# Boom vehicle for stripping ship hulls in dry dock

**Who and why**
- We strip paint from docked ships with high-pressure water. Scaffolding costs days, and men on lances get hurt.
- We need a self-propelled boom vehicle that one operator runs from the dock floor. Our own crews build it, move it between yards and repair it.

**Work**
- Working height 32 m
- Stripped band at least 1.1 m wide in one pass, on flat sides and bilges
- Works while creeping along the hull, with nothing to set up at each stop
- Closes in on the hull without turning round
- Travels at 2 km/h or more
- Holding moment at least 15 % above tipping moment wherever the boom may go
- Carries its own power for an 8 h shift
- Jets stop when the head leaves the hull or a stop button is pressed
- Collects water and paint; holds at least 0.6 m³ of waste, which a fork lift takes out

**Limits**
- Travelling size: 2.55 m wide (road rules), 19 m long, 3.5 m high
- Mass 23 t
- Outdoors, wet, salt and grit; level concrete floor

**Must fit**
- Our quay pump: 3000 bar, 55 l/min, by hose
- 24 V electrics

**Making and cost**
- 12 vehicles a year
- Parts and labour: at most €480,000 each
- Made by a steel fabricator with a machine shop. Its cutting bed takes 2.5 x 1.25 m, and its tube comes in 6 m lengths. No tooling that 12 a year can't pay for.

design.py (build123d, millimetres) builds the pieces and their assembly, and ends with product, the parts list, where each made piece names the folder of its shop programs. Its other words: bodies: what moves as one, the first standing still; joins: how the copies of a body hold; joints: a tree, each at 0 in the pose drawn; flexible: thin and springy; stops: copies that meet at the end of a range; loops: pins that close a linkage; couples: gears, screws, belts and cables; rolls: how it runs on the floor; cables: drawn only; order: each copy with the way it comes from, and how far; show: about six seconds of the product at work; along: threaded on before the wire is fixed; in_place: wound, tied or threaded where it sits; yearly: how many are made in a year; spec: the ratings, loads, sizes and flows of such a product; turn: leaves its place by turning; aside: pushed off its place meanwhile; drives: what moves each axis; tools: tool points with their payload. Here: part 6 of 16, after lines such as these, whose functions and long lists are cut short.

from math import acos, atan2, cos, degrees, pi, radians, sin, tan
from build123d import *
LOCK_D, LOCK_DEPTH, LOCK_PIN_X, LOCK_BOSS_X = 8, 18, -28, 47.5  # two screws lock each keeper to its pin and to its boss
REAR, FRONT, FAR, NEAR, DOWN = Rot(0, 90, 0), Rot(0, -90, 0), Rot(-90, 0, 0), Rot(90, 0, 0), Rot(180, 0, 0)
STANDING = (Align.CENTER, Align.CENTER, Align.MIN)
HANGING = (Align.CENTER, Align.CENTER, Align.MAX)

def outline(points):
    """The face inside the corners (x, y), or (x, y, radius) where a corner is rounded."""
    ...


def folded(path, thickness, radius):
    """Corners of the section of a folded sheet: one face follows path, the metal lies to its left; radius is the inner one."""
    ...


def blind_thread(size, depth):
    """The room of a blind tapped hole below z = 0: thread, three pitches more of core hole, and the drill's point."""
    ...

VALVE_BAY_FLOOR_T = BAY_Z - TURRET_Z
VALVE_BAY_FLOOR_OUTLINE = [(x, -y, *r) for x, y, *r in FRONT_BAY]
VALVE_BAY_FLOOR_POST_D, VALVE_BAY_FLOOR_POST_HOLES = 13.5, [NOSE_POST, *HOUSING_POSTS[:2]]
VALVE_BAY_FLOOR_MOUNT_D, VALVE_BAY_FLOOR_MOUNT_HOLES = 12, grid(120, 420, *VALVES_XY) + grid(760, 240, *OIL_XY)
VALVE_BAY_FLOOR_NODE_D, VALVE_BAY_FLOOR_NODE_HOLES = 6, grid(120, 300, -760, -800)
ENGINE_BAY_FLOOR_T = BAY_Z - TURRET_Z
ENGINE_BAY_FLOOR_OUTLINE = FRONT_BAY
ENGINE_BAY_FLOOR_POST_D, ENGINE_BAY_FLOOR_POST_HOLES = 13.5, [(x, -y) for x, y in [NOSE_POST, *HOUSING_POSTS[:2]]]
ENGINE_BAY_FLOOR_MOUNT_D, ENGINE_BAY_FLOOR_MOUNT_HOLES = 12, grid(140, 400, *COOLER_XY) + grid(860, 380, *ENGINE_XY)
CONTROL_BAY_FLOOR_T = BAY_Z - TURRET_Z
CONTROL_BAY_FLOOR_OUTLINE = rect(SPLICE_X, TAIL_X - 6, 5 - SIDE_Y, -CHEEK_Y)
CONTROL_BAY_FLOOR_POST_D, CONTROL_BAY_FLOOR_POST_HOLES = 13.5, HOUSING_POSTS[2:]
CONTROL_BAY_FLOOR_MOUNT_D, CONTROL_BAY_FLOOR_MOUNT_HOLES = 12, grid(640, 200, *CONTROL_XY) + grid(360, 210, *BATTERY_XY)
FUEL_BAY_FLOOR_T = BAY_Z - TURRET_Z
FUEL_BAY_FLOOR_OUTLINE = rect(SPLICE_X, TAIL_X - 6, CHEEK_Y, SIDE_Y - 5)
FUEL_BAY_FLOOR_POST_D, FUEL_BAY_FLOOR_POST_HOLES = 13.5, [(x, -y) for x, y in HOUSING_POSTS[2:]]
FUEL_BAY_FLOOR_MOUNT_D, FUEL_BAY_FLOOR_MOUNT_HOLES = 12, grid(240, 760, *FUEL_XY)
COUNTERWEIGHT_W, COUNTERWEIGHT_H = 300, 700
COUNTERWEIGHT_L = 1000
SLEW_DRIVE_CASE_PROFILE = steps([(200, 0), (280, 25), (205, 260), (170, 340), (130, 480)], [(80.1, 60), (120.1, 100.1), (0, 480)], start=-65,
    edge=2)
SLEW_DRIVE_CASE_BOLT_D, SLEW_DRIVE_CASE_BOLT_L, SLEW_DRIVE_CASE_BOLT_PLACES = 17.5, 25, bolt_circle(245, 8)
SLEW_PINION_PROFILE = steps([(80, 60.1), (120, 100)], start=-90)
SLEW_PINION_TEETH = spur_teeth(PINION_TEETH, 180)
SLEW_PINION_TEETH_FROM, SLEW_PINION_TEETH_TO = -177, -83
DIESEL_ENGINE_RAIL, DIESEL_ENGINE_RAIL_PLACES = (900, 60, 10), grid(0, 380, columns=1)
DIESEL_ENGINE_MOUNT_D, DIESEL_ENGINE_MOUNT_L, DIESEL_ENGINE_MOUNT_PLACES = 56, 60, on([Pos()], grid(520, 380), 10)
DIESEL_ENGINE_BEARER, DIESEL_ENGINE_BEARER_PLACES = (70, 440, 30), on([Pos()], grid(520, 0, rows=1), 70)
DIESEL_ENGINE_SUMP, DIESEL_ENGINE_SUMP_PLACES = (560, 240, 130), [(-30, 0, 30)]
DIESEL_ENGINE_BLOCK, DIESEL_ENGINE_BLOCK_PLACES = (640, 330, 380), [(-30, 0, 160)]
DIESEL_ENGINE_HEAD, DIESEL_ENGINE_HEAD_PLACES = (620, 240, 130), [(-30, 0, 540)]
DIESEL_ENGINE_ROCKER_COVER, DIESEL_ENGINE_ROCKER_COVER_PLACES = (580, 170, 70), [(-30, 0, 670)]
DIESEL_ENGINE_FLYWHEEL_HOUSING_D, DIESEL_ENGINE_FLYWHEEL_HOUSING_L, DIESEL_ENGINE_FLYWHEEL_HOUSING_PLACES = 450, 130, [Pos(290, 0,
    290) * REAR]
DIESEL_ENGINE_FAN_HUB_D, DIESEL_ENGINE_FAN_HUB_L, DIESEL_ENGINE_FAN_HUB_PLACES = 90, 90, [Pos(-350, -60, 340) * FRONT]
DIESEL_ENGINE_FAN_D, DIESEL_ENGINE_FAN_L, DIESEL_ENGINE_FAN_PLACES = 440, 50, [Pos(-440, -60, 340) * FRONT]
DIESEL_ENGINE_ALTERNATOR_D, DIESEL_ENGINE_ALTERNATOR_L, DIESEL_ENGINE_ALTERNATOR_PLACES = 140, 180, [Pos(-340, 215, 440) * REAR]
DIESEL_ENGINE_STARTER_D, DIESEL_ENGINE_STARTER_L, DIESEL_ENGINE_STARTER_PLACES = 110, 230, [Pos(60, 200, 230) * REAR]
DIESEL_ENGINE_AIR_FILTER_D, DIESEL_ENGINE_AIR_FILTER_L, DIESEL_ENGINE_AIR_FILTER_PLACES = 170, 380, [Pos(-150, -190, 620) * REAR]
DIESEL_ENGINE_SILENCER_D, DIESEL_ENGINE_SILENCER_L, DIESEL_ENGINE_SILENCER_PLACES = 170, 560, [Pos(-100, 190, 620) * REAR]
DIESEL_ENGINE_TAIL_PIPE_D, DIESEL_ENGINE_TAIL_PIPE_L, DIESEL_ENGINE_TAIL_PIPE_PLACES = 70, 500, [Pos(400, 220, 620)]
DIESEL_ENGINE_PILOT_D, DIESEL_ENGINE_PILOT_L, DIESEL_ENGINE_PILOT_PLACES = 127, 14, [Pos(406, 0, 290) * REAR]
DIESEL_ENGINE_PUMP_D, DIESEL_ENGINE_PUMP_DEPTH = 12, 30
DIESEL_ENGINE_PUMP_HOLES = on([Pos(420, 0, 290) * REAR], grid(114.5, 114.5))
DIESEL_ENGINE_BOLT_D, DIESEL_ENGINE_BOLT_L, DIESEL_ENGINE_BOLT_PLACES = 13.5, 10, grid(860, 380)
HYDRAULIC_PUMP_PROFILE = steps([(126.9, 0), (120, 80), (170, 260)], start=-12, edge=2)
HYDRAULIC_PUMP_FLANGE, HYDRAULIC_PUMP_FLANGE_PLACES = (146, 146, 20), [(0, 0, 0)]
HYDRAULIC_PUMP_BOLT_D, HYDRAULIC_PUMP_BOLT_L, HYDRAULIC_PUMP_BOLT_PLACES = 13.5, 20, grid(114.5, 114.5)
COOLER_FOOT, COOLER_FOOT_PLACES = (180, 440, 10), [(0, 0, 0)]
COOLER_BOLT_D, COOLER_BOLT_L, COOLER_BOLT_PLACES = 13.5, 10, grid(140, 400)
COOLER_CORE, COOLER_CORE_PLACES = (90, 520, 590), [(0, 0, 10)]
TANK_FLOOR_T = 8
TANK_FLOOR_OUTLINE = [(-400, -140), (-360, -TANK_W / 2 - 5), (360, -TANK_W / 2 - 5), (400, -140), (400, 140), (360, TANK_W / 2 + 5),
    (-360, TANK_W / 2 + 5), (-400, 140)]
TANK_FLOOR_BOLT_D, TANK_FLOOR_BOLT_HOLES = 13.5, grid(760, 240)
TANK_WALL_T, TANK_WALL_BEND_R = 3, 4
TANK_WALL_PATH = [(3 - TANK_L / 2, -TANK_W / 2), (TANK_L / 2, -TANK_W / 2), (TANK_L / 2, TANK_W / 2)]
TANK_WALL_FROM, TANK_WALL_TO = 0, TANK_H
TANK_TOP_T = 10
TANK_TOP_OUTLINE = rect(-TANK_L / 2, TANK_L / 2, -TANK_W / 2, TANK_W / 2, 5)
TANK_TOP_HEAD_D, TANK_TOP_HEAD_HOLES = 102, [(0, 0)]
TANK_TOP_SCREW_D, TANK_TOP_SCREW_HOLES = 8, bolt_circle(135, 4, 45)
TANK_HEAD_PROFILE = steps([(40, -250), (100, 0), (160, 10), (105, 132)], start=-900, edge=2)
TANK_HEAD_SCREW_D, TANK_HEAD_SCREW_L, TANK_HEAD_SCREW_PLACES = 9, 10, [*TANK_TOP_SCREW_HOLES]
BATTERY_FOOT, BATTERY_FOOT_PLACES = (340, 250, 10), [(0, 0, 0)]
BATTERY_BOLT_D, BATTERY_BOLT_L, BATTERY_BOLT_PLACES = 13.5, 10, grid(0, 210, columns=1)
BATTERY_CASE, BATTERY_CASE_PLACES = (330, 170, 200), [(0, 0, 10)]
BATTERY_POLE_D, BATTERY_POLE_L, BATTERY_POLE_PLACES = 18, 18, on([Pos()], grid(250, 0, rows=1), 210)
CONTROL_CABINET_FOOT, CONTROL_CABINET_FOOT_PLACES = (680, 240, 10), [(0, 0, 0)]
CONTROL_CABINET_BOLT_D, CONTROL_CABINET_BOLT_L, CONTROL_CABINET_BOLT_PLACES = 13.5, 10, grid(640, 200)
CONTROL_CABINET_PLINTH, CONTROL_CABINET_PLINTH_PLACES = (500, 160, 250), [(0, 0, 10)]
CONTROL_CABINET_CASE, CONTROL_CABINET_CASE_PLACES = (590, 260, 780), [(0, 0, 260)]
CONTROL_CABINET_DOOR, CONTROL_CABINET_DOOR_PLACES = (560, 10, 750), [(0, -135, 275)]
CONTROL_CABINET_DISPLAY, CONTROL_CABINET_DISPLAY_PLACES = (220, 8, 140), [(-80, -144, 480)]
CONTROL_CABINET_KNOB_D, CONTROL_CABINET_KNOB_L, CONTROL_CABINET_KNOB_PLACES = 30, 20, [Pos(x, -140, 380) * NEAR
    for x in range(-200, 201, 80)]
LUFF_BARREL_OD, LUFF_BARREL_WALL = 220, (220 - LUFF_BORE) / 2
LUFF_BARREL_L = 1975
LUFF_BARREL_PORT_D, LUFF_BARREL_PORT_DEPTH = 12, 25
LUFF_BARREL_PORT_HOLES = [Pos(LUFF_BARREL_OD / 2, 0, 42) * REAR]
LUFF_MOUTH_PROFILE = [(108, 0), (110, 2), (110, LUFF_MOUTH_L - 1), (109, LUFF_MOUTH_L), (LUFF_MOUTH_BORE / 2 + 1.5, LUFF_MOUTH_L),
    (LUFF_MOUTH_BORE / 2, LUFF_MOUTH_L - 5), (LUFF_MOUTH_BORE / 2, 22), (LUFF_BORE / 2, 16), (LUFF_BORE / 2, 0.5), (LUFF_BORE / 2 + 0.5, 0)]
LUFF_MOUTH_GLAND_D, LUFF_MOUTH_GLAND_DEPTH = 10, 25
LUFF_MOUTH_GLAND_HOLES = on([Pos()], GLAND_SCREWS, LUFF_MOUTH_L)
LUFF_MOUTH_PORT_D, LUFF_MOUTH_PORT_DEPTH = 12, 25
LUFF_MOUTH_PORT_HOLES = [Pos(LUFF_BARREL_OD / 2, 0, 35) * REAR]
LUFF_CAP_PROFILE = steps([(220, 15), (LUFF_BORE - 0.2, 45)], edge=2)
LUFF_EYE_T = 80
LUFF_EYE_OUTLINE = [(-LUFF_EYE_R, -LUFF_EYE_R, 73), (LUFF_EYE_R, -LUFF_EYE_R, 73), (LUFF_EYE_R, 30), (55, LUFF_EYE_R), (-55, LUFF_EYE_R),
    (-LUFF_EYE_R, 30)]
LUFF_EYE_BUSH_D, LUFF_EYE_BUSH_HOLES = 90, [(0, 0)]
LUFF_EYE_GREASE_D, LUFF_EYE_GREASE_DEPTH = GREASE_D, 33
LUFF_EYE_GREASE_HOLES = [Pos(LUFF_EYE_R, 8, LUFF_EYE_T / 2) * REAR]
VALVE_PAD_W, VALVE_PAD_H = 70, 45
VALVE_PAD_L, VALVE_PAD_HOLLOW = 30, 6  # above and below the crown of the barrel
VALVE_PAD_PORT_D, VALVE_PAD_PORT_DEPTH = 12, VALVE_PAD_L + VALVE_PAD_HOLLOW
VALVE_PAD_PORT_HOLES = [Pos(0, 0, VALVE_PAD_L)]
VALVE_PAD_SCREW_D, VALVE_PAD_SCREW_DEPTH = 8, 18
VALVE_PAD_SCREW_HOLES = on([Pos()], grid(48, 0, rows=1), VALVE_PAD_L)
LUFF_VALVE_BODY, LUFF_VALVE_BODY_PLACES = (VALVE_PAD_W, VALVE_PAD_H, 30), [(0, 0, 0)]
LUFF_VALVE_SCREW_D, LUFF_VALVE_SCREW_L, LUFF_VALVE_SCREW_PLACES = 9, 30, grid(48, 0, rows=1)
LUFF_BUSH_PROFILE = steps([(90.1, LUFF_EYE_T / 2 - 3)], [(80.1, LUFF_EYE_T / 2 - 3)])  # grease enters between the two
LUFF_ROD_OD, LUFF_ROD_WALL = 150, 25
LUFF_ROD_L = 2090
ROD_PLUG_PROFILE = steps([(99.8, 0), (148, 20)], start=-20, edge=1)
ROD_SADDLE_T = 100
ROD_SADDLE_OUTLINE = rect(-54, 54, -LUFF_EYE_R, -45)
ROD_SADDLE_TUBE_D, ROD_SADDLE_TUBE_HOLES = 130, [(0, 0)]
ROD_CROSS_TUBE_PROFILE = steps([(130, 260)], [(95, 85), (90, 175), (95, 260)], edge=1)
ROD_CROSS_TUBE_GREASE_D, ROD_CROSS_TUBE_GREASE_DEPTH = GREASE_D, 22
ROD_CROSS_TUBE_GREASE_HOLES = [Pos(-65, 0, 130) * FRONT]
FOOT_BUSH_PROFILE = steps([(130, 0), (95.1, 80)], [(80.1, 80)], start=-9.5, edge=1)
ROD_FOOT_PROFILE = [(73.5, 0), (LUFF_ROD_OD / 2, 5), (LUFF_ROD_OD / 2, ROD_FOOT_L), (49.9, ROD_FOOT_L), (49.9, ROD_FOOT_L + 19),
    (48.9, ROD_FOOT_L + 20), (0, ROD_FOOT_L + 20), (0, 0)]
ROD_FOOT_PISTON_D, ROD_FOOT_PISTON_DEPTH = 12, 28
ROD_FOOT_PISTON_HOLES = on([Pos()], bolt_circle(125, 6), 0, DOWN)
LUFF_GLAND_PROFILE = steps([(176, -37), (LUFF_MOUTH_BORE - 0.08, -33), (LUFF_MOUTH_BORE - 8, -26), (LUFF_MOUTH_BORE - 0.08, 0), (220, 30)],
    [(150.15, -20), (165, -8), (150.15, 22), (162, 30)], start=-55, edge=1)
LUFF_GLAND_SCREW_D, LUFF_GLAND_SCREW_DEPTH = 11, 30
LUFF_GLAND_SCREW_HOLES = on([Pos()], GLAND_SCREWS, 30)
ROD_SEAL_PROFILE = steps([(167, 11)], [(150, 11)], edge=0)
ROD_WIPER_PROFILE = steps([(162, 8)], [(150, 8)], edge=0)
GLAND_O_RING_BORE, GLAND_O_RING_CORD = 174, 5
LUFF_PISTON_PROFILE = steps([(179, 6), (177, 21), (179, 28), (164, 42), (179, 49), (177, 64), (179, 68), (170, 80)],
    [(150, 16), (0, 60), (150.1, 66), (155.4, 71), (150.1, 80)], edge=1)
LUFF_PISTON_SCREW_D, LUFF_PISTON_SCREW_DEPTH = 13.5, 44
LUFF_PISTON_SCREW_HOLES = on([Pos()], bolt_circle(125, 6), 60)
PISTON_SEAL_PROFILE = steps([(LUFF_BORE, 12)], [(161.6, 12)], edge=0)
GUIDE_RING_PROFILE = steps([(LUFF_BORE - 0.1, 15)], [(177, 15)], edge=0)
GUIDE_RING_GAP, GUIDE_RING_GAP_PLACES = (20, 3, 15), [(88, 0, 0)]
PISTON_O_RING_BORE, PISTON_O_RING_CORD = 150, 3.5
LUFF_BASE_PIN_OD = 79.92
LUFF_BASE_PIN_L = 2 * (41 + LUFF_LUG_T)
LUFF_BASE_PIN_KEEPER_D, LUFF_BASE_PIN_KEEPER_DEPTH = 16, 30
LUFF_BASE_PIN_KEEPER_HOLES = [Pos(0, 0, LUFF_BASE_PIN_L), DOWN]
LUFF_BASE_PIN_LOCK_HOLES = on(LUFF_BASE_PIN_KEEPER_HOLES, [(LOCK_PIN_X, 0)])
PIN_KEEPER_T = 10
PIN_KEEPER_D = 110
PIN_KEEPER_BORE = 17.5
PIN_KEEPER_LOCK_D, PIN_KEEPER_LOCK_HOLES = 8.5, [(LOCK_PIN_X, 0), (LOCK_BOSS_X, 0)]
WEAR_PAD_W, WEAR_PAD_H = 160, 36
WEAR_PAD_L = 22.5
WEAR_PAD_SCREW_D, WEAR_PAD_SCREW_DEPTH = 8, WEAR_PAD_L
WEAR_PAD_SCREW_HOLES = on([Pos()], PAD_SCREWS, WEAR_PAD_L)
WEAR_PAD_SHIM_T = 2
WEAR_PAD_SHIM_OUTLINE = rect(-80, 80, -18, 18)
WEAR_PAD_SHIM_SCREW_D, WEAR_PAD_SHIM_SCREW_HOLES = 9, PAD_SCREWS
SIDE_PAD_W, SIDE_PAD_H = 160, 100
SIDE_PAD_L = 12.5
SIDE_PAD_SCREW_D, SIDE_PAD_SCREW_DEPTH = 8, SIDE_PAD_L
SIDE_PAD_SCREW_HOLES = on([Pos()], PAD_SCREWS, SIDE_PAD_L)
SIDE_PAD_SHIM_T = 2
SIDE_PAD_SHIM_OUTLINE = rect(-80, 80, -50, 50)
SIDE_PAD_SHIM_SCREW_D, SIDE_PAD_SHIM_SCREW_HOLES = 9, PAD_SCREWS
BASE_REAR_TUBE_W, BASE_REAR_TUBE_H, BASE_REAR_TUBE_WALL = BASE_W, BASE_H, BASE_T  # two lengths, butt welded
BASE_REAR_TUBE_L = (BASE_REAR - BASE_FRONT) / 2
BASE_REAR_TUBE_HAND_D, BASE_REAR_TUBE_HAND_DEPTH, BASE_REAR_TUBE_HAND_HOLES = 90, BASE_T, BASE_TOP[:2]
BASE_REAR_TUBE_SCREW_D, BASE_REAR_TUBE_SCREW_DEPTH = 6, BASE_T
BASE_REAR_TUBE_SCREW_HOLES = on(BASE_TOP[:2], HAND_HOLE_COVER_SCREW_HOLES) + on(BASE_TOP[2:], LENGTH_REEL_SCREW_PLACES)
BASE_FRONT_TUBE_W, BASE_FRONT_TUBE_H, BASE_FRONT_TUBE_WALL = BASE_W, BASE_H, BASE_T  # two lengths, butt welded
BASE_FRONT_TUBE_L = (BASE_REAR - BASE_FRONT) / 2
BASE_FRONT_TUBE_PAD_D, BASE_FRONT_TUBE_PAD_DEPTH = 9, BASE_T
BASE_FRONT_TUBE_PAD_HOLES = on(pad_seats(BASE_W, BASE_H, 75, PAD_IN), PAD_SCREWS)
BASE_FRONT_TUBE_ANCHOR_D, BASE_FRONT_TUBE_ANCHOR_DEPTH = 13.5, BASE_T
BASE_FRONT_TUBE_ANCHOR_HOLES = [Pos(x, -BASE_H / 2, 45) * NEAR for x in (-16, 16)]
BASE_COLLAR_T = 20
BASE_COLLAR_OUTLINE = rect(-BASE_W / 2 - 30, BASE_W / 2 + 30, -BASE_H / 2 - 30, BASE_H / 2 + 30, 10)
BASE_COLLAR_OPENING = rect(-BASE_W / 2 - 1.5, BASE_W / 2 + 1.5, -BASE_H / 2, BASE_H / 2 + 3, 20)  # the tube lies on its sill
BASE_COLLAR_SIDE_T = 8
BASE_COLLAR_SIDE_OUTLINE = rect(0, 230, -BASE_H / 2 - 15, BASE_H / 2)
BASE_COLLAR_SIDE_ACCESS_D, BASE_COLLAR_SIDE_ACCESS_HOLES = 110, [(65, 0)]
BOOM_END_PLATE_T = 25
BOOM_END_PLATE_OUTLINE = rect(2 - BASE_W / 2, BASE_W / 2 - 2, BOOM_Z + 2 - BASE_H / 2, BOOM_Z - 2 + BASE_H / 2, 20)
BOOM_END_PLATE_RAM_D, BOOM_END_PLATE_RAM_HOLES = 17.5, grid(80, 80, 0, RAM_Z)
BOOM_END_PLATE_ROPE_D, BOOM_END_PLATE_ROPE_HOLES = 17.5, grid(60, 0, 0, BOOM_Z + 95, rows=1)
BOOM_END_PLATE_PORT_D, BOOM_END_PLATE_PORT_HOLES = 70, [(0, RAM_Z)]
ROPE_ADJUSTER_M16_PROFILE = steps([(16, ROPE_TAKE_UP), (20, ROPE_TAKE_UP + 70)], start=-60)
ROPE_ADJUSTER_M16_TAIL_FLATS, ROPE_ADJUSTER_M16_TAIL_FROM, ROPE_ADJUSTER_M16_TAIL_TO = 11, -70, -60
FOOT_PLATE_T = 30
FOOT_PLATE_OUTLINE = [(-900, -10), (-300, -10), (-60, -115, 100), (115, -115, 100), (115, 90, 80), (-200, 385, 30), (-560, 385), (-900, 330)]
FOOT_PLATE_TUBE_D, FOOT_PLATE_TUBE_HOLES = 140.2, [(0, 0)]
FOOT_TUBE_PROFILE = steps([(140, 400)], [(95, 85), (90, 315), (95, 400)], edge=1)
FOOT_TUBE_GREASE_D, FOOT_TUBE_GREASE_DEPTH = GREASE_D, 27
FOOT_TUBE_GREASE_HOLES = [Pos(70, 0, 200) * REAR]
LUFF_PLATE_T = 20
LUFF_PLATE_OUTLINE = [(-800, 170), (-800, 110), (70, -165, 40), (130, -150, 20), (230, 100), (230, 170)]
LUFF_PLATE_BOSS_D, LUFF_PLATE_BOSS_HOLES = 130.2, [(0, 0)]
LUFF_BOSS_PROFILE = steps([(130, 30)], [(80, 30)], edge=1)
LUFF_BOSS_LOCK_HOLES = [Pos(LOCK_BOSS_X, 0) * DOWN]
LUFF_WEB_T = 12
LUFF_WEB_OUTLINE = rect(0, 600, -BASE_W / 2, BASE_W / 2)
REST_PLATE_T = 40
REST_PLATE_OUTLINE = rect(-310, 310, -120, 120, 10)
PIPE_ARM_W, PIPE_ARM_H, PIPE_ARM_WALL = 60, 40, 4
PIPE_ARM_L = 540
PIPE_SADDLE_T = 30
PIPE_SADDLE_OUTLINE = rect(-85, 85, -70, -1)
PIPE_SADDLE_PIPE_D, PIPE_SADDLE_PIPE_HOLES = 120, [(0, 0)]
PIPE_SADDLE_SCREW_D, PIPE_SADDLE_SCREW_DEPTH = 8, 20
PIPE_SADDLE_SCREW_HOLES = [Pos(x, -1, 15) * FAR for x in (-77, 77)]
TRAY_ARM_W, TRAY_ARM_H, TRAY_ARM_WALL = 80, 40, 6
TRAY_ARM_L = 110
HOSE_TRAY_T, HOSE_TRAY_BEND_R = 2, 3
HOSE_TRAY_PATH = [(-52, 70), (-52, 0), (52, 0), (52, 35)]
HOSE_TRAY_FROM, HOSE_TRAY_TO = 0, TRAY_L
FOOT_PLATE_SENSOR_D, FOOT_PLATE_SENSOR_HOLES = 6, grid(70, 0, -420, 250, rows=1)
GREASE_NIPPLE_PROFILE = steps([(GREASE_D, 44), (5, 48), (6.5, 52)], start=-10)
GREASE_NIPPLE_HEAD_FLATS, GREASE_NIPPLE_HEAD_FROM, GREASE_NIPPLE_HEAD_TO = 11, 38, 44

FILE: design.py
def make_valve_bay_floor():
    with BuildPart() as part:
        with BuildSketch():
            add(outline(VALVE_BAY_FLOOR_OUTLINE))
            with Locations(*VALVE_BAY_FLOOR_POST_HOLES):
                Circle(VALVE_BAY_FLOOR_POST_D / 2, mode=Mode.SUBTRACT)
            with Locations(*VALVE_BAY_FLOOR_MOUNT_HOLES):
                Circle(VALVE_BAY_FLOOR_MOUNT_D / 2, mode=Mode.SUBTRACT)
            with Locations(*VALVE_BAY_FLOOR_NODE_HOLES):
                Circle(VALVE_BAY_FLOOR_NODE_D / 2, mode=Mode.SUBTRACT)
        extrude(amount=VALVE_BAY_FLOOR_T)
    return part.part


def make_engine_bay_floor():
    with BuildPart() as part:
        with BuildSketch():
            add(outline(ENGINE_BAY_FLOOR_OUTLINE))
            with Locations(*ENGINE_BAY_FLOOR_POST_HOLES):
                Circle(ENGINE_BAY_FLOOR_POST_D / 2, mode=Mode.SUBTRACT)
            with Locations(*ENGINE_BAY_FLOOR_MOUNT_HOLES):
                Circle(ENGINE_BAY_FLOOR_MOUNT_D / 2, mode=Mode.SUBTRACT)
        extrude(amount=ENGINE_BAY_FLOOR_T)
    return part.part


def make_control_bay_floor():
    with BuildPart() as part:
        with BuildSketch():
            add(outline(CONTROL_BAY_FLOOR_OUTLINE))
            with Locations(*CONTROL_BAY_FLOOR_POST_HOLES):
                Circle(CONTROL_BAY_FLOOR_POST_D / 2, mode=Mode.SUBTRACT)
            with Locations(*CONTROL_BAY_FLOOR_MOUNT_HOLES):
                Circle(CONTROL_BAY_FLOOR_MOUNT_D / 2, mode=Mode.SUBTRACT)
        extrude(amount=CONTROL_BAY_FLOOR_T)
    return part.part


def make_fuel_bay_floor():
    with BuildPart() as part:
        with BuildSketch():
            add(outline(FUEL_BAY_FLOOR_OUTLINE))
            with Locations(*FUEL_BAY_FLOOR_POST_HOLES):
                Circle(FUEL_BAY_FLOOR_POST_D / 2, mode=Mode.SUBTRACT)
            with Locations(*FUEL_BAY_FLOOR_MOUNT_HOLES):
                Circle(FUEL_BAY_FLOOR_MOUNT_D / 2, mode=Mode.SUBTRACT)
        extrude(amount=FUEL_BAY_FLOOR_T)
    return part.part


def make_counterweight():
    with BuildPart() as part:
        with BuildSketch():
            Rectangle(COUNTERWEIGHT_W, COUNTERWEIGHT_H)
        extrude(amount=COUNTERWEIGHT_L)
    return part.part


def make_slew_drive_case():
    with BuildPart() as part:
        with BuildSketch(Plane.XZ):
            add(outline(SLEW_DRIVE_CASE_PROFILE))
        revolve(axis=Axis.Z)
        with Locations(*SLEW_DRIVE_CASE_BOLT_PLACES):
            Cylinder(SLEW_DRIVE_CASE_BOLT_D / 2, SLEW_DRIVE_CASE_BOLT_L, align=STANDING, mode=Mode.SUBTRACT)
    return part.part


def make_slew_pinion():
    with BuildPart() as part:
        with BuildSketch(Plane.XZ):
            add(outline(SLEW_PINION_PROFILE))
        revolve(axis=Axis.Z)
        with BuildSketch(Plane.XY.offset(SLEW_PINION_TEETH_FROM)):
            add(outline(SLEW_PINION_TEETH))
        extrude(amount=SLEW_PINION_TEETH_TO - SLEW_PINION_TEETH_FROM)
    return part.part


def make_diesel_engine():
    """SAE 3 flywheel housing with an SAE C pump pad, pilot 127."""
    with BuildPart() as part:
        with Locations(*DIESEL_ENGINE_RAIL_PLACES):
            Box(*DIESEL_ENGINE_RAIL, align=STANDING)
        with Locations(*DIESEL_ENGINE_MOUNT_PLACES):
            Cylinder(DIESEL_ENGINE_MOUNT_D / 2, DIESEL_ENGINE_MOUNT_L, align=STANDING)
        with Locations(*DIESEL_ENGINE_BEARER_PLACES):
            Box(*DIESEL_ENGINE_BEARER, align=STANDING)
        with Locations(*DIESEL_ENGINE_SUMP_PLACES):
            Box(*DIESEL_ENGINE_SUMP, align=STANDING)
        with Locations(*DIESEL_ENGINE_BLOCK_PLACES):
            Box(*DIESEL_ENGINE_BLOCK, align=STANDING)
        with Locations(*DIESEL_ENGINE_HEAD_PLACES):
            Box(*DIESEL_ENGINE_HEAD, align=STANDING)
        with Locations(*DIESEL_ENGINE_ROCKER_COVER_PLACES):
            Box(*DIESEL_ENGINE_ROCKER_COVER, align=STANDING)
        with Locations(*DIESEL_ENGINE_FLYWHEEL_HOUSING_PLACES):
            Cylinder(DIESEL_ENGINE_FLYWHEEL_HOUSING_D / 2, DIESEL_ENGINE_FLYWHEEL_HOUSING_L, align=STANDING)
        with Locations(*DIESEL_ENGINE_FAN_HUB_PLACES):
            Cylinder(DIESEL_ENGINE_FAN_HUB_D / 2, DIESEL_ENGINE_FAN_HUB_L, align=STANDING)
        with Locations(*DIESEL_ENGINE_FAN_PLACES):
            Cylinder(DIESEL_ENGINE_FAN_D / 2, DIESEL_ENGINE_FAN_L, align=STANDING)
        with Locations(*DIESEL_ENGINE_ALTERNATOR_PLACES):
            Cylinder(DIESEL_ENGINE_ALTERNATOR_D / 2, DIESEL_ENGINE_ALTERNATOR_L, align=STANDING)
        with Locations(*DIESEL_ENGINE_STARTER_PLACES):
            Cylinder(DIESEL_ENGINE_STARTER_D / 2, DIESEL_ENGINE_STARTER_L, align=STANDING)
        with Locations(*DIESEL_ENGINE_AIR_FILTER_PLACES):
            Cylinder(DIESEL_ENGINE_AIR_FILTER_D / 2, DIESEL_ENGINE_AIR_FILTER_L, align=STANDING)
        with Locations(*DIESEL_ENGINE_SILENCER_PLACES):
            Cylinder(DIESEL_ENGINE_SILENCER_D / 2, DIESEL_ENGINE_SILENCER_L, align=STANDING)
        with Locations(*DIESEL_ENGINE_TAIL_PIPE_PLACES):
            Cylinder(DIESEL_ENGINE_TAIL_PIPE_D / 2, DIESEL_ENGINE_TAIL_PIPE_L, align=STANDING)
        with Locations(*DIESEL_ENGINE_PILOT_PLACES):
            Cylinder(DIESEL_ENGINE_PILOT_D / 2, DIESEL_ENGINE_PILOT_L, align=STANDING, mode=Mode.SUBTRACT)
        with Locations(*DIESEL_ENGINE_PUMP_HOLES):
            add(blind_thread(DIESEL_ENGINE_PUMP_D, DIESEL_ENGINE_PUMP_DEPTH), mode=Mode.SUBTRACT)
        with Locations(*DIESEL_ENGINE_BOLT_PLACES):
            Cylinder(DIESEL_ENGINE_BOLT_D / 2, DIESEL_ENGINE_BOLT_L, align=STANDING, mode=Mode.SUBTRACT)
    return part.part


def make_hydraulic_pump():
    with BuildPart() as part:
        with BuildSketch(Plane.XZ):
            add(outline(HYDRAULIC_PUMP_PROFILE))
        revolve(axis=Axis.Z)
        with Locations(*HYDRAULIC_PUMP_FLANGE_PLACES):
            Box(*HYDRAULIC_PUMP_FLANGE, align=STANDING)
        with Locations(*HYDRAULIC_PUMP_BOLT_PLACES):
            Cylinder(HYDRAULIC_PUMP_BOLT_D / 2, HYDRAULIC_PUMP_BOLT_L, align=STANDING, mode=Mode.SUBTRACT)
    return part.part


def make_cooler():
    with BuildPart() as part:
        with Locations(*COOLER_FOOT_PLACES):
            Box(*COOLER_FOOT, align=STANDING)
        with Locations(*COOLER_BOLT_PLACES):
            Cylinder(COOLER_BOLT_D / 2, COOLER_BOLT_L, align=STANDING, mode=Mode.SUBTRACT)
        with Locations(*COOLER_CORE_PLACES):
            Box(*COOLER_CORE, align=STANDING)
    return part.part

def make_tank_floor():
    with BuildPart() as part:
        with BuildSketch():
            add(outline(TANK_FLOOR_OUTLINE))
            with Locations(*TANK_FLOOR_BOLT_HOLES):
                Circle(TANK_FLOOR_BOLT_D / 2, mode=Mode.SUBTRACT)
        extrude(amount=TANK_FLOOR_T)
    return part.part


def make_tank_wall():
    """One side and one end."""
    with BuildPart() as part:
        with BuildSketch(Plane.XY.offset(TANK_WALL_FROM)):
            add(outline(folded(TANK_WALL_PATH, TANK_WALL_T, TANK_WALL_BEND_R)))
        extrude(amount=TANK_WALL_TO - TANK_WALL_FROM)
    return part.part


def make_tank_top():
    with BuildPart() as part:
        with BuildSketch():
            add(outline(TANK_TOP_OUTLINE))
            with Locations(*TANK_TOP_HEAD_HOLES):
                Circle(TANK_TOP_HEAD_D / 2, mode=Mode.SUBTRACT)
            with Locations(*TANK_TOP_SCREW_HOLES):
                Circle(TANK_TOP_SCREW_D / 2, mode=Mode.SUBTRACT)
        extrude(amount=TANK_TOP_T)
    return part.part


def make_tank_head():
    with BuildPart() as part:
        with BuildSketch(Plane.XZ):
            add(outline(TANK_HEAD_PROFILE))
        revolve(axis=Axis.Z)
        with Locations(*TANK_HEAD_SCREW_PLACES):
            Cylinder(TANK_HEAD_SCREW_D / 2, TANK_HEAD_SCREW_L, align=STANDING, mode=Mode.SUBTRACT)
    return part.part


def make_battery():
    with BuildPart() as part:
        with Locations(*BATTERY_FOOT_PLACES):
            Box(*BATTERY_FOOT, align=STANDING)
        with Locations(*BATTERY_BOLT_PLACES):
            Cylinder(BATTERY_BOLT_D / 2, BATTERY_BOLT_L, align=STANDING, mode=Mode.SUBTRACT)
        with Locations(*BATTERY_CASE_PLACES):
            Box(*BATTERY_CASE, align=STANDING)
        with Locations(*BATTERY_POLE_PLACES):
            Cylinder(BATTERY_POLE_D / 2, BATTERY_POLE_L, align=STANDING)
    return part.part


def make_control_cabinet():
    with BuildPart() as part:
        with Locations(*CONTROL_CABINET_FOOT_PLACES):
            Box(*CONTROL_CABINET_FOOT, align=STANDING)
        with Locations(*CONTROL_CABINET_BOLT_PLACES):
            Cylinder(CONTROL_CABINET_BOLT_D / 2, CONTROL_CABINET_BOLT_L, align=STANDING, mode=Mode.SUBTRACT)
        with Locations(*CONTROL_CABINET_PLINTH_PLACES):
            Box(*CONTROL_CABINET_PLINTH, align=STANDING)
        with Locations(*CONTROL_CABINET_CASE_PLACES):
            Box(*CONTROL_CABINET_CASE, align=STANDING)
        with Locations(*CONTROL_CABINET_DOOR_PLACES):
            Box(*CONTROL_CABINET_DOOR, align=STANDING)
        with Locations(*CONTROL_CABINET_DISPLAY_PLACES):
            Box(*CONTROL_CABINET_DISPLAY, align=STANDING)
        with Locations(*CONTROL_CABINET_KNOB_PLACES):
            Cylinder(CONTROL_CABINET_KNOB_D / 2, CONTROL_CABINET_KNOB_L, align=STANDING)
    return part.part


def make_luff_barrel():
    """Cylinder tube, bought with its bore honed H8."""
    with BuildPart() as part:
        with BuildSketch():
            Circle(LUFF_BARREL_OD / 2)
            Circle(LUFF_BARREL_OD / 2 - LUFF_BARREL_WALL, mode=Mode.SUBTRACT)
        extrude(amount=LUFF_BARREL_L)
        with Locations(*LUFF_BARREL_PORT_HOLES):
            Cylinder(LUFF_BARREL_PORT_D / 2, LUFF_BARREL_PORT_DEPTH, align=HANGING, mode=Mode.SUBTRACT)
    return part.part


def make_luff_mouth():
    """Welded to the barrel on a mandrel. The piston seal passes the port free, in the wider bore; 15 degree cones lead both seals in."""
    with BuildPart() as part:
        with BuildSketch(Plane.XZ):
            add(outline(LUFF_MOUTH_PROFILE))
        revolve(axis=Axis.Z)
        with Locations(*LUFF_MOUTH_GLAND_HOLES):
            add(blind_thread(LUFF_MOUTH_GLAND_D, LUFF_MOUTH_GLAND_DEPTH), mode=Mode.SUBTRACT)
        with Locations(*LUFF_MOUTH_PORT_HOLES):
            Cylinder(LUFF_MOUTH_PORT_D / 2, LUFF_MOUTH_PORT_DEPTH, align=HANGING, mode=Mode.SUBTRACT)
    return part.part


def make_luff_cap():
    with BuildPart() as part:
        with BuildSketch(Plane.XZ):
            add(outline(LUFF_CAP_PROFILE))
        revolve(axis=Axis.Z)
    return part.part


def make_luff_eye():
    with BuildPart() as part:
        with BuildSketch():
            add(outline(LUFF_EYE_OUTLINE))
            with Locations(*LUFF_EYE_BUSH_HOLES):
                Circle(LUFF_EYE_BUSH_D / 2, mode=Mode.SUBTRACT)
        extrude(amount=LUFF_EYE_T)
        with Locations(*LUFF_EYE_GREASE_HOLES):
            Cylinder(LUFF_EYE_GREASE_D / 2, LUFF_EYE_GREASE_DEPTH, align=HANGING, mode=Mode.SUBTRACT)
    return part.part


def make_valve_pad():
    """Seat of a counterbalance valve: hollowed to the barrel and welded oil-tight all round. Its screw holes are blind."""
    with BuildPart() as part:
        with BuildSketch(Plane.XY.offset(-VALVE_PAD_HOLLOW)):
            Rectangle(VALVE_PAD_W, VALVE_PAD_H)
        extrude(amount=VALVE_PAD_L + VALVE_PAD_HOLLOW)
        with Locations(Pos(0, 0, -LUFF_BARREL_OD / 2) * NEAR):
            Cylinder(LUFF_BARREL_OD / 2, VALVE_PAD_H, mode=Mode.SUBTRACT)
        with Locations(*VALVE_PAD_PORT_HOLES):
            Cylinder(VALVE_PAD_PORT_D / 2, VALVE_PAD_PORT_DEPTH, align=HANGING, mode=Mode.SUBTRACT)
        with Locations(*VALVE_PAD_SCREW_HOLES):
            add(blind_thread(VALVE_PAD_SCREW_D, VALVE_PAD_SCREW_DEPTH), mode=Mode.SUBTRACT)
    return part.part


def make_luff_valve():
    with BuildPart() as part:
        with Locations(*LUFF_VALVE_BODY_PLACES):
            Box(*LUFF_VALVE_BODY, align=STANDING)
        with Locations(*LUFF_VALVE_SCREW_PLACES):
            Cylinder(LUFF_VALVE_SCREW_D / 2, LUFF_VALVE_SCREW_L, align=STANDING, mode=Mode.SUBTRACT)
    return part.part


def make_luff_bush():
    with BuildPart() as part:
        with BuildSketch(Plane.XZ):
            add(outline(LUFF_BUSH_PROFILE))
        revolve(axis=Axis.Z)
    return part.part


def make_luff_rod():
    """Black chromed tube."""
    with BuildPart() as part:
        with BuildSketch():
            Circle(LUFF_ROD_OD / 2)
            Circle(LUFF_ROD_OD / 2 - LUFF_ROD_WALL, mode=Mode.SUBTRACT)
        extrude(amount=LUFF_ROD_L)
    return part.part


def make_rod_foot():
    """Solid end, welded oil-tight into the hollow rod and ground with it; its cone leads the rod through wiper, seal and O-ring."""
    with BuildPart() as part:
        with BuildSketch(Plane.XZ):
            add(outline(ROD_FOOT_PROFILE))
        revolve(axis=Axis.Z)
        with Locations(*ROD_FOOT_PISTON_HOLES):
            add(blind_thread(ROD_FOOT_PISTON_D, ROD_FOOT_PISTON_DEPTH), mode=Mode.SUBTRACT)
    return part.part


def make_rod_plug():
    with BuildPart() as part:
        with BuildSketch(Plane.XZ):
            add(outline(ROD_PLUG_PROFILE))
        revolve(axis=Axis.Z)
    return part.part


def make_rod_saddle():
    with BuildPart() as part:
        with BuildSketch():
            add(outline(ROD_SADDLE_OUTLINE))
            with Locations(*ROD_SADDLE_TUBE_HOLES):
                Circle(ROD_SADDLE_TUBE_D / 2, mode=Mode.SUBTRACT)
        extrude(amount=ROD_SADDLE_T)
    return part.part


def make_rod_cross_tube():
    """Loads the pin close beside the plates that carry it."""
    with BuildPart() as part:
        with BuildSketch(Plane.XZ):
            add(outline(ROD_CROSS_TUBE_PROFILE))
        revolve(axis=Axis.Z)
        with Locations(*ROD_CROSS_TUBE_GREASE_HOLES):
            Cylinder(ROD_CROSS_TUBE_GREASE_D / 2, ROD_CROSS_TUBE_GREASE_DEPTH, align=HANGING, mode=Mode.SUBTRACT)
    return part.part


def make_foot_bush():
    """Flanged bush; its bore closes to size as it is pressed in."""
    with BuildPart() as part:
        with BuildSketch(Plane.XZ):
            add(outline(FOOT_BUSH_PROFILE))
        revolve(axis=Axis.Z)
    return part.part


def make_luff_gland():
    with BuildPart() as part:
        with BuildSketch(Plane.XZ):
            add(outline(LUFF_GLAND_PROFILE))
        revolve(axis=Axis.Z)
        with Locations(*LUFF_GLAND_SCREW_HOLES):
            Cylinder(LUFF_GLAND_SCREW_D / 2, LUFF_GLAND_SCREW_DEPTH, align=HANGING, mode=Mode.SUBTRACT)
    return part.part


def make_rod_seal():
    with BuildPart() as part:
        with BuildSketch(Plane.XZ):
            add(outline(ROD_SEAL_PROFILE))
        revolve(axis=Axis.Z)
    return part.part


def make_rod_wiper():
    with BuildPart() as part:
        with BuildSketch(Plane.XZ):
            add(outline(ROD_WIPER_PROFILE))
        revolve(axis=Axis.Z)
    return part.part


def make_gland_o_ring():
    with BuildPart() as part:
        Torus((GLAND_O_RING_BORE + GLAND_O_RING_CORD) / 2, GLAND_O_RING_CORD / 2)
    return part.part


def make_luff_piston():
    with BuildPart() as part:
        with BuildSketch(Plane.XZ):
            add(outline(LUFF_PISTON_PROFILE))
        revolve(axis=Axis.Z)
        with Locations(*LUFF_PISTON_SCREW_HOLES):
            Cylinder(LUFF_PISTON_SCREW_D / 2, LUFF_PISTON_SCREW_DEPTH, align=HANGING, mode=Mode.SUBTRACT)
    return part.part


def make_piston_seal():
    with BuildPart() as part:
        with BuildSketch(Plane.XZ):
            add(outline(PISTON_SEAL_PROFILE))
        revolve(axis=Axis.Z)
    return part.part


def make_guide_ring():
    with BuildPart() as part:
        with BuildSketch(Plane.XZ):
            add(outline(GUIDE_RING_PROFILE))
        revolve(axis=Axis.Z)
        with Locations(*GUIDE_RING_GAP_PLACES):
            Box(*GUIDE_RING_GAP, align=STANDING, mode=Mode.SUBTRACT)
    return part.part


def make_piston_o_ring():
    """Keeps the oil from passing the piston by its screw holes."""
    with BuildPart() as part:
        Torus((PISTON_O_RING_BORE + PISTON_O_RING_CORD) / 2, PISTON_O_RING_CORD / 2)
    return part.part


def make_luff_base_pin():
    """Hardened, tempered and ground; tapped for a keeper at each end."""
    with BuildPart() as part:
        with BuildSketch():
            Circle(LUFF_BASE_PIN_OD / 2)
        extrude(amount=LUFF_BASE_PIN_L)
        with Locations(*LUFF_BASE_PIN_KEEPER_HOLES):
            add(blind_thread(LUFF_BASE_PIN_KEEPER_D, LUFF_BASE_PIN_KEEPER_DEPTH), mode=Mode.SUBTRACT)
        with Locations(*LUFF_BASE_PIN_LOCK_HOLES):
            add(blind_thread(LOCK_D, LOCK_DEPTH), mode=Mode.SUBTRACT)
    return part.part


def make_pin_keeper():
    """Holds a main pin endwise and keeps it from turning in its bosses."""
    with BuildPart() as part:
        with BuildSketch():
            Circle(PIN_KEEPER_D / 2)
            Circle(PIN_KEEPER_BORE / 2, mode=Mode.SUBTRACT)
            with Locations(*PIN_KEEPER_LOCK_HOLES):
                Circle(PIN_KEEPER_LOCK_D / 2, mode=Mode.SUBTRACT)
        extrude(amount=PIN_KEEPER_T)
    return part.part


def make_grease_nipple():
    """Feeds the room between the two bushes of a pivot."""
    with BuildPart() as part:
        with BuildSketch(Plane.XZ):
            add(outline(GREASE_NIPPLE_PROFILE))
        revolve(axis=Axis.Z)
        with BuildSketch(Plane.XY.offset(GREASE_NIPPLE_HEAD_FROM)):
            RegularPolygon(GREASE_NIPPLE_HEAD_FLATS / 2, 6, major_radius=False)
        extrude(amount=GREASE_NIPPLE_HEAD_TO - GREASE_NIPPLE_HEAD_FROM)
    return part.part


def make_wear_pad():
    with BuildPart() as part:
        with BuildSketch():
            Rectangle(WEAR_PAD_W, WEAR_PAD_H)
        extrude(amount=WEAR_PAD_L)
        with Locations(*WEAR_PAD_SCREW_HOLES):
            Cylinder(WEAR_PAD_SCREW_D / 2, WEAR_PAD_SCREW_DEPTH, align=HANGING, mode=Mode.SUBTRACT)
    return part.part


def make_wear_pad_shim():
    with BuildPart() as part:
        with BuildSketch():
            add(outline(WEAR_PAD_SHIM_OUTLINE))
            with Locations(*WEAR_PAD_SHIM_SCREW_HOLES):
                Circle(WEAR_PAD_SHIM_SCREW_D / 2, mode=Mode.SUBTRACT)
        extrude(amount=WEAR_PAD_SHIM_T)
    return part.part


def make_side_pad():
    with BuildPart() as part:
        with BuildSketch():
            Rectangle(SIDE_PAD_W, SIDE_PAD_H)
        extrude(amount=SIDE_PAD_L)
        with Locations(*SIDE_PAD_SCREW_HOLES):
            Cylinder(SIDE_PAD_SCREW_D / 2, SIDE_PAD_SCREW_DEPTH, align=HANGING, mode=Mode.SUBTRACT)
    return part.part


def make_side_pad_shim():
    with BuildPart() as part:
        with BuildSketch():
            add(outline(SIDE_PAD_SHIM_OUTLINE))
            with Locations(*SIDE_PAD_SHIM_SCREW_HOLES):
                Circle(SIDE_PAD_SHIM_SCREW_D / 2, mode=Mode.SUBTRACT)
        extrude(amount=SIDE_PAD_SHIM_T)
    return part.part


def make_base_rear_tube():
    with BuildPart() as part:
        with BuildSketch():
            RectangleRounded(BASE_REAR_TUBE_W, BASE_REAR_TUBE_H, 2 * BASE_REAR_TUBE_WALL)
            RectangleRounded(BASE_REAR_TUBE_W - 2 * BASE_REAR_TUBE_WALL, BASE_REAR_TUBE_H - 2 * BASE_REAR_TUBE_WALL, BASE_REAR_TUBE_WALL, mode=Mode.SUBTRACT)
        extrude(amount=BASE_REAR_TUBE_L)
        with Locations(*BASE_REAR_TUBE_HAND_HOLES):
            Cylinder(BASE_REAR_TUBE_HAND_D / 2, BASE_REAR_TUBE_HAND_DEPTH, align=HANGING, mode=Mode.SUBTRACT)
        with Locations(*BASE_REAR_TUBE_SCREW_HOLES):
            Cylinder(BASE_REAR_TUBE_SCREW_D / 2, BASE_REAR_TUBE_SCREW_DEPTH, align=HANGING, mode=Mode.SUBTRACT)
    return part.part


def make_base_front_tube():
    with BuildPart() as part:
        with BuildSketch():
            RectangleRounded(BASE_FRONT_TUBE_W, BASE_FRONT_TUBE_H, 2 * BASE_FRONT_TUBE_WALL)
            RectangleRounded(BASE_FRONT_TUBE_W - 2 * BASE_FRONT_TUBE_WALL, BASE_FRONT_TUBE_H - 2 * BASE_FRONT_TUBE_WALL, BASE_FRONT_TUBE_WALL, mode=Mode.SUBTRACT)
        extrude(amount=BASE_FRONT_TUBE_L)
        with Locations(*BASE_FRONT_TUBE_PAD_HOLES):
            Cylinder(BASE_FRONT_TUBE_PAD_D / 2, BASE_FRONT_TUBE_PAD_DEPTH, align=HANGING, mode=Mode.SUBTRACT)
        with Locations(*BASE_FRONT_TUBE_ANCHOR_HOLES):
            Cylinder(BASE_FRONT_TUBE_ANCHOR_D / 2, BASE_FRONT_TUBE_ANCHOR_DEPTH, align=HANGING, mode=Mode.SUBTRACT)
    return part.part


def make_base_collar():
    with BuildPart() as part:
        with BuildSketch():
            add(outline(BASE_COLLAR_OUTLINE))
            add(outline(BASE_COLLAR_OPENING), mode=Mode.SUBTRACT)
        extrude(amount=BASE_COLLAR_T)
    return part.part


def make_base_collar_side():
    with BuildPart() as part:
        with BuildSketch():
            add(outline(BASE_COLLAR_SIDE_OUTLINE))
            with Locations(*BASE_COLLAR_SIDE_ACCESS_HOLES):
                Circle(BASE_COLLAR_SIDE_ACCESS_D / 2, mode=Mode.SUBTRACT)
        extrude(amount=BASE_COLLAR_SIDE_T)
    return part.part


def make_boom_end_plate():
    """Takes the rod of the telescope cylinder and the extending ropes; the oil ports and the plug of the rod stand out through its window."""
    with BuildPart() as part:
        with BuildSketch():
            add(outline(BOOM_END_PLATE_OUTLINE))
            with Locations(*BOOM_END_PLATE_RAM_HOLES):
                Circle(BOOM_END_PLATE_RAM_D / 2, mode=Mode.SUBTRACT)
            with Locations(*BOOM_END_PLATE_ROPE_HOLES):
                Circle(BOOM_END_PLATE_ROPE_D / 2, mode=Mode.SUBTRACT)
            with Locations(*BOOM_END_PLATE_PORT_HOLES):
                Circle(BOOM_END_PLATE_PORT_D / 2, mode=Mode.SUBTRACT)
        extrude(amount=BOOM_END_PLATE_T)
    return part.part


def make_rope_adjuster_m16():
    """Held by its tail, so that the rope does not twist, and drawn through a plain hole by the outer nut; the inner nut locks it."""
    with BuildPart() as part:
        with BuildSketch(Plane.XZ):
            add(outline(ROPE_ADJUSTER_M16_PROFILE))
        revolve(axis=Axis.Z)
        with BuildSketch(Plane.XY.offset(ROPE_ADJUSTER_M16_TAIL_FROM)):
            RegularPolygon(ROPE_ADJUSTER_M16_TAIL_FLATS / 2, 6, major_radius=False)
        extrude(amount=ROPE_ADJUSTER_M16_TAIL_TO - ROPE_ADJUSTER_M16_TAIL_FROM)
    return part.part


def make_foot_plate():
    with BuildPart() as part:
        with BuildSketch():
            add(outline(FOOT_PLATE_OUTLINE))
            with Locations(*FOOT_PLATE_TUBE_HOLES):
                Circle(FOOT_PLATE_TUBE_D / 2, mode=Mode.SUBTRACT)
            with Locations(*FOOT_PLATE_SENSOR_HOLES):
                Circle(FOOT_PLATE_SENSOR_D / 2, mode=Mode.SUBTRACT)
        extrude(amount=FOOT_PLATE_T)
    return part.part


def make_foot_tube():
    with BuildPart() as part:
        with BuildSketch(Plane.XZ):
            add(outline(FOOT_TUBE_PROFILE))
        revolve(axis=Axis.Z)
        with Locations(*FOOT_TUBE_GREASE_HOLES):
            Cylinder(FOOT_TUBE_GREASE_D / 2, FOOT_TUBE_GREASE_DEPTH, align=HANGING, mode=Mode.SUBTRACT)
    return part.part


def make_luff_plate():
    with BuildPart() as part:
        with BuildSketch():
            add(outline(LUFF_PLATE_OUTLINE))
            with Locations(*LUFF_PLATE_BOSS_HOLES):
                Circle(LUFF_PLATE_BOSS_D / 2, mode=Mode.SUBTRACT)
        extrude(amount=LUFF_PLATE_T)
    return part.part


def make_luff_boss():
    """Set to width on a jig bar, welded in with its bore 1 under, then bored in line with its twin."""
    with BuildPart() as part:
        with BuildSketch(Plane.XZ):
            add(outline(LUFF_BOSS_PROFILE))
        revolve(axis=Axis.Z)
        with Locations(*LUFF_BOSS_LOCK_HOLES):
            add(blind_thread(LOCK_D, LOCK_DEPTH), mode=Mode.SUBTRACT)
    return part.part


def make_luff_web():
    with BuildPart() as part:
        with BuildSketch():
            add(outline(LUFF_WEB_OUTLINE))
        extrude(amount=LUFF_WEB_T)
    return part.part


def make_rest_plate():
    """The boom lies on it for transport."""
    with BuildPart() as part:
        with BuildSketch():
            add(outline(REST_PLATE_OUTLINE))
        extrude(amount=REST_PLATE_T)
    return part.part


def make_pipe_arm():
    with BuildPart() as part:
        with BuildSketch():
            RectangleRounded(PIPE_ARM_W, PIPE_ARM_H, 2 * PIPE_ARM_WALL)
            RectangleRounded(PIPE_ARM_W - 2 * PIPE_ARM_WALL, PIPE_ARM_H - 2 * PIPE_ARM_WALL, PIPE_ARM_WALL, mode=Mode.SUBTRACT)
        extrude(amount=PIPE_ARM_L)
    return part.part


def make_pipe_saddle():
    """Lower half of a split clamp."""
    with BuildPart() as part:
        with BuildSketch():
            add(outline(PIPE_SADDLE_OUTLINE))
            with Locations(*PIPE_SADDLE_PIPE_HOLES):
                Circle(PIPE_SADDLE_PIPE_D / 2, mode=Mode.SUBTRACT)
        extrude(amount=PIPE_SADDLE_T)
        with Locations(*PIPE_SADDLE_SCREW_HOLES):
            add(blind_thread(PIPE_SADDLE_SCREW_D, PIPE_SADDLE_SCREW_DEPTH), mode=Mode.SUBTRACT)
    return part.part


def make_tray_arm():
    with BuildPart() as part:
        with BuildSketch():
            RectangleRounded(TRAY_ARM_W, TRAY_ARM_H, 2 * TRAY_ARM_WALL)
            RectangleRounded(TRAY_ARM_W - 2 * TRAY_ARM_WALL, TRAY_ARM_H - 2 * TRAY_ARM_WALL, TRAY_ARM_WALL, mode=Mode.SUBTRACT)
        extrude(amount=TRAY_ARM_L)
    return part.part


def make_hose_tray():
    with BuildPart() as part:
        with BuildSketch(Plane.XY.offset(HOSE_TRAY_FROM)):
            add(outline(folded(HOSE_TRAY_PATH, HOSE_TRAY_T, HOSE_TRAY_BEND_R)))
        extrude(amount=HOSE_TRAY_TO - HOSE_TRAY_FROM)
    return part.part
